We sell consumables to biology labs, and customers who open cells with electric pulses want a sterile, single-use electroporation cuvette with a 4 mm gap.
They will use it in pulse generators they already own.

1. Volume is 500,000 a year. It is thrown away after one use, so it must be cheap.
2. The field must be 250 V/cm for each 100 V, within 3% throughout the sample. Pulses reach 3 kV, and it must not flash over, even empty.
3. Samples are 100 to 700 µl, and the level must be visible.
4. A pipette tip 3.5 mm across over its lowest 25 mm, and 7 mm above that, must reach the bottom without catching.
5. Chamber pockets are 12.65 to 13 mm square with a flat floor. Two opposed spring contacts stand 1 mm into the pocket when free and press with 5 N each. They touch 5 to 20 mm above the floor, within 4 mm of the centreline.
6. Most pockets are 25 to 30 mm deep. Some are 38 mm deep, with a centred notch above one contact: 7.2 mm wide, 1.2 mm deep, open from 32 mm above the floor to the top. These must accept the cuvette one way round only, and users will pull it out by its closure.
7. Closed, it must stay below 55 mm and within a 26 mm circle about its axis, to clear chamber lids.
8. It must close with at most 25 N and open by thumb with at most 15 N. It must not leak upside down, and closing must not pressurise the sample.
9. It must stand unaided on a bench.
10. It is sterilised in its wrapper by gamma rays at 25 to 40 kGy, used at 0 to 40 °C, and wiped with water or ethanol. Nothing harmful to cells may reach the sample.
11. We mould, weld, print and pack plastics in a clean room and have a toolroom. Suppliers offer stamping, machining, extrusion, plating, rubber parts and sterilisation.

---

**What the pulse and the pocket fix**

The field is voltage over gap, so 100 V over 0.4 cm gives 250 V/cm. An error of 3% is 0.12 mm of gap, so the two metal faces must be parallel and set by one hard reference. At 3 kV the field is 3,000 / 4 = 750 V/mm. Air breaks down at about 3,000 V/mm, so 4 mm of air is enough provided no metal comes closer than that. Along the well's plastic walls it can flash over sooner, which is to be tested.

The smallest pocket is 12.65 mm, so I make the cuvette 12.5 mm across its contacts. The liquid faces lie 2 mm from the centre and the contact faces 6.25 mm. Each electrode must therefore carry current across 4.25 mm.

**Getting current from the spring to the liquid**

A plain 1.1 mm plate at the liquid would have its back 3.1 mm from the centre. In a 13 mm pocket that is 3.4 mm from the wall, and the springs reach only 1 mm. A solid bar would reach, but it gives plastic nothing to grip and has a section of 12 x 4.25 = 51 mm².

I choose an H section: a 12 mm contact plate, an 11 mm wetted plate, both 1.1 mm thick, and a 2 mm web. It uses about 29 mm² of metal, and its channels give the plastic a hold. The material is aluminium 6063-T6, which extrudes well and conducts. It is left unanodised, because an anodised skin insulates.

**Sealing metal into a clear body without glue**

Plates could be glued into a finished body. That puts adhesive next to living cells, adds a million joints a year and lets each joint move the gap. Instead I mould the body round both electrodes. Plastic fills the channels and locks each electrode sideways, inward and outward. The base and the shoulder above hold it vertically.

The wetted plate is wider than the well, so its side edges lie 0.68 to 0.87 mm deep in the walls. Its lower end is 1 mm below the floor. The plastic shrinks onto these buried edges and should seal there; that it lasts is to be tested.

The body is clear polycarbonate in a medical grade that bears gamma rays. Polystyrene is cheaper but too brittle to stay stretched round metal. With electrodes loaded at 120 °C, the plastic shrinks about 0.6% and the metal 0.23%. The remaining 0.37% at 2,400 MPa is about 9 MPa of lasting stress, and more at the edges' 0.2 mm radius.

**A well that fills easily**

The well is 4 mm wide between the metal faces. The other way it runs from 9.3 mm at the floor to 9.6 mm at the top of the metal, because its plastic walls have 0.5° of draft. Over 21 mm of height that is 4 x 9.45 x 21 = 794 µl. The metal faces have no draft, so the gap stays constant.

Above the metal a short throat opens from 4 to 5 mm, then ramps lead out to a bore of nearly 10 mm. The throat meets the wetted faces flush and covers the electrodes' top ends, so there is no ledge to stop a tip.

**Feet, contacts and key**

The body is 45 mm high and 12.4 mm deep, so each contact plate stands 0.05 mm proud of the plastic above it and of the feet below. Beside the plate, the plastic stops behind it. Bare metal runs from 2 to 24 mm above the feet, which covers the springs' 5 to 20 mm. Two feet with undrafted soles flank a 0.8 mm recess, so the body does not rock.

For the deep chambers a round key, 6.4 mm across and 1 mm high, stands on one face above a contact. Its lower edge is at 32.3 mm, clear of the shallower pockets. It makes the body 13.45 mm deep, so even a 13 mm pocket refuses it anywhere but at the notch.

**A cap that does not act as a piston**

A square plug in the mouth would need lining up, and it would pump. Entering 3 mm, it displaces 0.3 ml from the 2 ml or so of air above a full sample, which raises the pressure by about 18 kPa. A screw cap avoids that but takes turns to open and needs a thread on both pieces.

I use a round snap cap over a 17.8 mm collar, in low-density polyethylene. Three lips catch 0.3 mm a side under the collar. A ring under the roof seals on the collar's flat top and is also the stop. Air escapes between the lips until the ring lands.

The lips' 30° ramps stay pressed on the collar's lower edge. I estimate 7 N in all, which gives 7 x tan 30° = 4 N of pull on the seal before friction. A 45 mm head of water over the 15.1 mm ring pushes with only 0.08 N.

The body's neck steps in to 12.2 mm with rounder corners. They reach 8.33 mm from the axis and the lips 8.6 mm, so the cap can turn with 0.27 mm to spare. Without the step only 0.04 mm would remain.

**Making half a million**

- **Electrodes:** extruded, drawn to size, sawn to 22 mm, deburred and barrel-polished. Depth is held within 0.03 mm, because the profile must fit the body's mould as it is.
- **Body:** insert injection moulding. The two mould halves clamp the electrodes against a blade that enters through the mouth, and this blade sets the gap. The base is set back 0.5 mm between the feet so that each electrode can stand on a steel ledge. The gate sits at the throat, just above the electrodes, so the melt pushes them down onto their ledges. Its stub is cut back into a 0.5 mm dimple.
- **Cap:** injection moulded, parted at the rim and stripped off its core. Each lip stands only 0.24 mm off a low rib so that it strips. The gate is on the rim, a quarter turn from the tab.

The aluminium profile, its sawing and polishing, and the resins are bought in, as is the gamma treatment.

**Order of assembly**

1. Saw, polish and clean the electrodes.
2. Warm two to 120 °C and set them in the mould, on either side of the blade.
3. Mould the body, eject it, cut back the gate and blow it clean.
4. Check gap, leakage and insulation.
5. Press on the cap, wrap, seal and irradiate.

**Check against the brief**

1. Cost: not costed. Three kinds of piece and one press-on step help, but quotes, cycle time and the cavities for 500,000 a year are still to be worked out.
2. Field: nominal gap 4.0 mm with parallel faces. The spread within 3% is to be tested. Flashover is to be tested; the nearest metal is 4 mm apart.
3. Volume: met, 794 µl to the top of the metal. The walls are clear.
4. Pipette: met, with 0.5 mm to spare in the slot and 9.7 mm of bore for the 7 mm part.
5. Contacts: met. Smallest pocket: not shown. Two electrodes at their depth limit round a 4.0 mm gap give 12.56 mm against 12.65 mm, which leaves only 0.09 mm for error in the gap. The field alone would allow 0.12 mm, which jams, so the gap needs an upper limit below 4.09 mm.
6. Deep chambers: met. The key clears the notch's bottom by 0.25 mm with the contact pressed against that wall, and the cap's rim is 3.6 mm above the chamber. Pulling out by the cap is to be tested: it takes about 2 x 5 x 0.3 = 3 N, and I estimate that the cap comes off at 19 N or more pulled straight and 7 N or more by the tab.
7. Envelope: met, 47.9 mm high and within a 23 mm circle, tab included.
8. Cap: to be tested. Estimates are 11 to 19 N on and 7 to 11 N off by the tab. Leakage upside down is to be tested on stored caps, whose lips relax. Closing vents by design.
9. Standing: met, on two flat feet.
10. Gamma and temperature: the materials suit them; to be tested on finished pieces. Ethanol on stressed polycarbonate is to be tested. No glue, coating or lubricant is wetted; that nothing harms the cells is to be tested.
11. Shop: met. Moulding is in house and the profile comes from an extruder.

**What I accept or leave open**

- The skin over the electrodes' buried edges is about 0.73 mm, and 0.63 mm under a shallow pocket in one wall. It carries the shrinkage stress, so dry resin and warm electrodes matter. Whether it holds is open: the peak stress must be worked out, and the buried edges given a larger radius if it is too high.
- The blocks beside the throat are about 4 mm thick against walls of 1.1 to 1.6 mm. They cool slowly and may sink; whether they need coring is still to be worked out.
- Cutting the gate back is an extra operation.
- In the shallower pockets nothing stops a quarter-turn error, which leaves the springs on plastic instead of metal. The user must look for the bare metal. Whether the key above it is mark enough must be asked of the buyer.

design.py (build123d, millimetres) builds the pieces and their assembly, and ends with product, the parts list, where each made piece names the folder of its shop programs. Its other words: bodies: what moves as one, the first standing still; joins: how the copies of a body hold; joints: a tree, each at 0 in the pose drawn; holds_by: the pair that keeps a setting, or hand, or load; loose: taken away before the rest moves; flexible: thin and springy; stops: copies that meet at the end of a range; order: each copy with the way it comes from, and how far; show: about six seconds of the product at work; bends: pressed aside as the other moves; yearly: how many are made in a year; spec: the ratings, loads, sizes and flows of such a product.

FILE: design.py
"""Electroporation cuvette, 4 mm gap: a clear body moulded round two aluminium electrodes, with a snap cap."""
from math import radians, tan

from build123d import *


SIDE = 12.5  # standard cuvette square, across the contacts; goes into a sprung holder of 12.65 to 13
GAP = 4  # between the wetted faces: 250 V/cm for each 100 V, for pulses to 3 kV
DRAFT = 0.5
SLOPE = tan(radians(DRAFT))
EDGE_R = 0.3

# Electrode: an extruded H of contact plate, web and wetted plate
ELECTRODE_Z = 2
ELECTRODE_H = 22
ELECTRODE_TOP = ELECTRODE_Z + ELECTRODE_H
PLATE_T = 1.1
CONTACT_W = 12
WETTED_W = 11  # the plastic shrinks onto its buried edges and ends, which seals the well
TIP_R = 0.2  # on those edges
WEB_T = 2

# Body
BODY_H = 45  # standard cuvette height
BODY_D = 12.4  # the contacts stand just proud of the plastic
CORNER_R = 0.5
RECESS_W, RECESS_H = 7.4, 0.8  # between the two feet, whose soles have no draft, so that it does not rock
SEAT_W, SEAT_DEPTH = 7, 0.5  # between the feet the base is set back: there each contact plate stands on the mould's steel
BORE, BORE_R = 10, 0.8  # standard cuvette inside, at the mouth
FUNNEL_Z = 28
THROAT_Z, THROAT_W = 26, 5  # tapers flush into the gap, so that no ledge stops a tip
FLOOR_Z = ELECTRODE_Z + 1  # the well holds 0.8 ml up to the top of the metal
LEAD_IN = 0.5  # at the mouth, which takes a pipette tip, and on the collar
NECK_Z, NECK_W, NECK_R = 39.8, 12.2, 0.8  # the side walls step in below the cap
STEP_DRAFT = 5  # on the edges of that step and of the pocket, and on the key
COLLAR_D, COLLAR_T = 17.8, 1.2  # a flange as thick as the wall; the cap seals on its top face
COLLAR_Z = BODY_H - COLLAR_T
COLLAR_CONE, ROOT_R = 0.4, 0.25  # draft and root of its underside
KEY_D, KEY_H, KEY_Z = 6.4, 1, 35.5  # on the rear wall; a holder that reaches so high has a notch for it
POCKET_Z, POCKET_H, POCKET_DEPTH = 16.6, 5.4, 0.1  # shallow pocket in the right wall
DIMPLE_Z, DIMPLE_D, DIMPLE_DEPTH = 25, 1.7, 0.5  # in the left wall at the throat, where the gate is cut back

# Cap
CAP_Z, CAP_H = 41.6, 6.3
CAP_TOP_D, CAP_RIM_D = 19.4, 19.9
ROOF_T = 0.9
ROOF_R = 0.5
CAP_DEPTH = CAP_H - ROOF_T
RIM_BEAD, RIM_BEAD_H = 0.2, 0.7
SKIRT_D, MOUTH_D = COLLAR_D + 0.1, COLLAR_D + 0.3  # bore at roof and rim: air passes the collar until the seal lands
SEAL_D, SEAL_ROOT, SEAL_LAND = 15.1, 0.8, 0.4  # ring under the roof: seal and stop; pressure lifts it and vents between the lips
LIPS, LIP_ARC = 3, 25  # snap lips in the skirt, one behind the tab
LIP_CATCH, LIP_PRELOAD, LIP_RAMP = 0.3, 0.12, 30  # their ramps stay pressed on the collar's lower edge and hold the seal down
LIP_BARB, RIB_TAPER = 0.24, 0.05  # each stands so far off a low, drafted rib, and strips off the core
TAB_W, TAB_H, TAB_REACH = 5, 1.3, 11.2
TAB_TURN = 25  # the cap sits at any angle
CAP_LIFT = 12

# Half of the electrode's section, from the wetted face outward: x, y, corner radius
HALF_H = [
    (WETTED_W / 2, GAP / 2, TIP_R),
    (WETTED_W / 2, GAP / 2 + PLATE_T, EDGE_R),
    (WEB_T / 2, GAP / 2 + PLATE_T, EDGE_R),
    (WEB_T / 2, SIDE / 2 - PLATE_T, EDGE_R),
    (CONTACT_W / 2, SIDE / 2 - PLATE_T, 0),
    (CONTACT_W / 2, SIDE / 2, EDGE_R),
]
H_SECTION = HALF_H + [(-x, y, r) for x, y, r in reversed(HALF_H)]
ELECTRODE_PLACES = [Location((0, 0, ELECTRODE_Z), (0, 0, turn)) for turn in (0, 180)]
ON_FLOOR = (Align.CENTER, Align.CENTER, Align.MIN)


def make_electrode():
    with BuildPart() as electrode:
        with BuildSketch() as section:
            Polygon(*[(x, y) for x, y, r in H_SECTION], align=None)
            for x, y, r in H_SECTION:
                if r:
                    fillet(section.vertices().sort_by_distance((x, y, 0))[0], r)
        extrude(amount=ELECTRODE_H)
    return electrode.part


def sample_room():
    """Bore, funnel, throat and well. The well has no draft on the metal, so that the wetted faces stay parallel."""
    with BuildPart() as room:
        with BuildSketch(Plane.XY.offset(BODY_H)):
            RectangleRounded(BORE, BORE, BORE_R)
        extrude(amount=FLOOR_Z - BODY_H)
        draft(room.faces().filter_by(Axis.Z, reverse=True), Plane.XY.offset(BODY_H), -DRAFT)
        with BuildSketch(Plane.YZ):
            Polygon((0, 0), (GAP / 2, 0), (GAP / 2, ELECTRODE_TOP), (THROAT_W / 2, THROAT_Z), (BORE / 2, FUNNEL_Z), (SIDE / 2, BODY_H), (0, BODY_H), align=None)
            mirror(about=Plane.YZ)
        extrude(amount=SIDE, both=True, mode=Mode.INTERSECT)
        fillet(room.edges().group_by(Axis.Z)[0].filter_by(Axis.Y), CORNER_R)
    return room.part


def tube_outline(width, depth, radius):
    """A square whose side walls are drafted both ways from the parting line at y = 0."""
    x, y = width / 2 - SLOPE * depth / 2, depth / 2
    with BuildSketch() as outline:
        Polygon((width / 2, 0), (x, y), (-x, y), (-width / 2, 0), (-x, -y), (x, -y), align=None)
        fillet(outline.vertices().filter_by(lambda v: abs(v.Y) > GAP), radius)
    return outline.sketch


def make_body():
    electrode, room = make_electrode(), sample_room()
    tube, neck = tube_outline(SIDE, BODY_D, CORNER_R), tube_outline(NECK_W, BODY_D, NECK_R)
    rise = SIDE / 2 * tan(radians(STEP_DRAFT))
    with BuildPart() as body:
        # Square tube, up to the step, which is highest at the parting line
        extrude(tube, amount=BODY_H)
        fillet(body.edges().group_by(Axis.Z)[0], EDGE_R)
        with BuildSketch(Plane.YZ):
            Polygon((-SIDE / 2, 0), (SIDE / 2, 0), (SIDE / 2, NECK_Z), (0, NECK_Z + rise), (-SIDE / 2, NECK_Z), align=None)
        extrude(amount=SIDE, both=True, mode=Mode.INTERSECT)
        # Neck
        extrude(Pos(0, 0, NECK_Z) * neck, amount=BODY_H - NECK_Z)
        # Collar
        with BuildSketch(Plane.XZ) as collar:
            Polygon((0, COLLAR_Z - COLLAR_CONE), (COLLAR_D / 2, COLLAR_Z), (COLLAR_D / 2, BODY_H), (0, BODY_H), align=None)
            fillet(collar.vertices().sort_by_distance((COLLAR_D / 2, BODY_H, 0))[0], LEAD_IN)
        revolve(axis=Axis.Z)
        fillet(body.edges().filter_by_position(Axis.Z, COLLAR_Z - COLLAR_CONE, COLLAR_Z - 0.01), ROOT_R)
        # Key
        with BuildSketch(Plane.XZ.offset(-BODY_D / 2)):
            with Locations((0, KEY_Z)):
                Circle(KEY_D / 2)
        extrude(amount=-KEY_H, taper=STEP_DRAFT)
        # Recess between the feet
        with BuildSketch(Plane.XZ):
            RectangleRounded(RECESS_W, 2 * RECESS_H, EDGE_R)
        extrude(amount=SIDE / 2, both=True, taper=-DRAFT, mode=Mode.SUBTRACT)
        # Seats of the electrodes
        with Locations((0, BODY_D / 2), (0, -BODY_D / 2)):
            Box(SEAT_W, 2 * SEAT_DEPTH, ELECTRODE_Z, align=ON_FLOOR, mode=Mode.SUBTRACT)
        # Pocket, open toward the front; its floor follows the wall's draft
        with BuildSketch(Plane.YZ.rotated((0, 0, -DRAFT)).offset(SIDE / 2 - POCKET_DEPTH)):
            with Locations((0, POCKET_Z)):
                Trapezoid(POCKET_H + 2 * rise, SIDE / 2, 90 - STEP_DRAFT, rotation=-90, align=(Align.CENTER, Align.MAX))
        extrude(amount=PLATE_T, mode=Mode.SUBTRACT)
        # Gate dimple
        with Locations(Location((-SIDE / 2, 0, DIMPLE_Z), (0, 90, 0))):
            Cone(DIMPLE_D / 2, 0, DIMPLE_DEPTH, align=ON_FLOOR, mode=Mode.SUBTRACT)
        # Sample room and its mouth
        add(room, mode=Mode.SUBTRACT)
        chamfer(body.faces().sort_by(Axis.Z)[-1].inner_wires()[0].edges(), LEAD_IN)
        # The plastic fills the electrodes' channels and stops behind the contact plates
        with Locations(*ELECTRODE_PLACES):
            add(electrode, mode=Mode.SUBTRACT)
            with Locations((0, SIDE / 2)):
                Box(2 * SIDE, 2 * PLATE_T, ELECTRODE_H, align=ON_FLOOR, mode=Mode.SUBTRACT)
    return body.part


def make_cap():
    ramp = tan(radians(LIP_RAMP))
    crest_r, crest_z = COLLAR_D / 2 - LIP_CATCH, COLLAR_Z - CAP_Z - (LIP_CATCH - LIP_PRELOAD) / ramp
    rib_r, rib_z = crest_r + LIP_BARB, crest_z + LIP_BARB / ramp
    seal_z = BODY_H - CAP_Z
    with BuildPart() as cap:
        # Roof, skirt and seal ring
        with BuildSketch(Plane.XZ) as section:
            with BuildLine():
                skirt = Polyline(
                    (CAP_RIM_D / 2, RIM_BEAD_H), (CAP_TOP_D / 2, CAP_H), (0, CAP_H), (0, CAP_DEPTH),
                    ((SEAL_D - SEAL_ROOT) / 2, CAP_DEPTH), ((SEAL_D - SEAL_LAND) / 2, seal_z),
                    ((SEAL_D + SEAL_LAND) / 2, seal_z), ((SEAL_D + SEAL_ROOT) / 2, CAP_DEPTH),
                    (SKIRT_D / 2, CAP_DEPTH), (MOUTH_D / 2, 0), (CAP_RIM_D / 2 + RIM_BEAD, 0),
                )
                TangentArc(skirt @ 1, skirt @ 0, tangent=(-SLOPE, 1))
            make_face()
            fillet(section.vertices().sort_by_distance((CAP_TOP_D / 2, CAP_H, 0))[0], ROOF_R)
            fillet(section.vertices().filter_by(lambda v: v.X > 0 and abs(v.Y - CAP_DEPTH) < 0.01), ROOT_R)
        revolve(axis=Axis.Z)
        # Snap lips: a long lead-in from the rim, a ramp under the collar, and a rib up to the roof
        for k in range(LIPS):
            with BuildSketch(Plane.XZ.rotated((0, 0, k * 360 / LIPS - 90 - LIP_ARC / 2))):
                Polygon((MOUTH_D / 2, 0), (MOUTH_D / 2, CAP_DEPTH), (rib_r - RIB_TAPER, CAP_DEPTH), (rib_r, rib_z), (crest_r, crest_z), align=None)
            revolve(axis=Axis.Z, revolution_arc=LIP_ARC)
        # Thumb tab
        with BuildSketch():
            RectangleRounded(TAB_W, TAB_REACH, EDGE_R, align=(Align.CENTER, Align.MAX))
            Circle(CAP_TOP_D / 2, mode=Mode.SUBTRACT)
        extrude(amount=TAB_H)
    return cap.part


if __name__ == "__main__":
    body, electrode, cap = make_body(), make_electrode(), make_cap()
    assembly = Compound(children=[
        Location((0, 0, 0)) * body,  # Body-1
        *[place * electrode for place in ELECTRODE_PLACES],  # Electrode
        Location((0, 0, CAP_Z), (0, 0, TAB_TURN)) * cap,  # Cap-1
    ])

UNDER_TAB = [round(v, 1) for v in Vector(0, -TAB_REACH + 0.5, CAP_Z).rotate(Axis.Z, TAB_TURN)]
ON_WALL = [SIDE / 2, 0, KEY_Z]
WELL_REACH = BODY_H - FLOOR_Z
product = {
    "name": "Electroporation cuvette, 4 mm gap",
    "yearly": 500000,
    "pieces": {
        "Body": {"folder": "body", "material": "PC", "finish": "clear"},  # a medical grade that bears gamma rays
        "Electrode": {"folder": "electrode", "material": "aluminium 6063-T6", "finish": "polished aluminium"},
        "Cap": {"folder": "cap", "material": "LDPE", "finish": "#8c0612 plastic", "flexible": True},
    },
    "bodies": {"cuvette": ["Body-1", "Electrode-1", "Electrode-2"], "cap": ["Cap-1"]},
    "joins": [["Body-1", "Electrode-1", "overmould"], ["Body-1", "Electrode-2", "overmould"]],
    "joints": [{"name": "cap", "type": "turn-slide", "on": "cuvette", "moves": "cap", "at": [0, 0, BODY_H], "axis": [0, 0, 1],
                "range": [0, CAP_LIFT], "loose": True, "holds_by": ["Cap-1", "Body-1"]}],
    "stops": [{"joint": "cap.slide", "at": 0, "between": ["Cap-1", "Body-1"]}],
    "bends": [["Cap-1", "Body-1"]],
    "order": [
        {"put": ["Electrode-1", "Electrode-2"]},
        {"put": ["Body-1"], "from": [0, 0, 1], "travel": ELECTRODE_TOP},
        {"put": ["Cap-1"], "from": [0, 0, 1], "travel": CAP_LIFT},
    ],
    "show": [
        {"move": {"cap.slide": CAP_LIFT}, "seconds": 2},
        {"move": {"cap.turn": -TAB_TURN}, "seconds": 1},
        {"move": {"cap.slide": 0}, "seconds": 2},
        {"move": {"cap.turn": 0}, "seconds": 1},
    ],
    "spec": {
        "size": [CAP_RIM_D + 2 * RIM_BEAD, None, CAP_Z + CAP_H],
        "grams": 8,
        "mates": [["Body-1", "cuvette"]],
        "wetted": ["Body-1", "Electrode-1", "Electrode-2", "Cap-1"],
        "meets": ["water", "ethanol"],
        "range_c": [0, 40],
        # Cap forces are for a straight move, with LDPE of 200 MPa and a friction of 0.3: the lips press with 7 N in all when seated
        # and 21 N on the collar's rim. Tilting by the tab frees one lip, with 9 N. Rack, tip and holder are not drawn: the hand
        # steadies the body while the pipette moves, and the holder is taken as two 5 N contacts with a friction of 0.3
        "acts": [
            {"act": "lift", "mate": "cuvette rack", "from": 0, "to": 50, "grip": "Body-1", "at": ON_WALL,
             "by": ["its weight"], "curve": [[0, 0.08], [50, 0.08]], "source": "worked"},
            {"act": "push cap off", "joint": "cap.slide", "from": 0, "to": CAP_LIFT, "grip": "Cap-1", "at": UNDER_TAB, "hold": "Body-1",
             "by": [["Cap-1", "Body-1"]], "curve": [[0, 8], [0.3, 24], [0.4, 9], [1, 9], [1.2, 1], [2.4, 0], [CAP_LIFT, 0]], "source": "worked"},
            {"act": "lower a pipette into the well", "mate": "tip 200", "from": WELL_REACH, "to": 0, "grip": "Body-1", "at": ON_WALL,
             "by": ["the tip meets the floor"], "curve": [[WELL_REACH, 0], [0.2, 0], [0, 0.5]], "source": "estimated"},
            {"act": "push cap on", "joint": "cap.slide", "from": CAP_LIFT, "to": 0, "grip": "Cap-1", "at": [0, 0, CAP_Z + CAP_H], "hold": "Body-1",
             "by": [["Cap-1", "Body-1"]], "curve": [[CAP_LIFT, 0], [2.4, 0], [1.1, 15], [1, 9], [0.35, 9], [0.25, -4], [0.05, -2], [0, 10]], "source": "worked"},
            {"act": "push into holder", "mate": "cuvette holder", "from": ELECTRODE_TOP, "to": 0, "grip": "Body-1", "at": ON_WALL,
             "by": ["the holder's spring contacts"], "curve": [[ELECTRODE_TOP, 0], [14, 0], [12, 4], [10, 3], [0.2, 3], [0, 8]], "source": "estimated"},
            {"act": "pull from holder", "mate": "cuvette holder", "from": 0, "to": ELECTRODE_TOP, "grip": "Body-1", "at": ON_WALL,
             "by": ["the holder's spring contacts"], "curve": [[0, 3.5], [0.5, 3], [10, 3], [14, 0.08], [ELECTRODE_TOP, 0.08]], "source": "estimated"},
        ],
    },
}
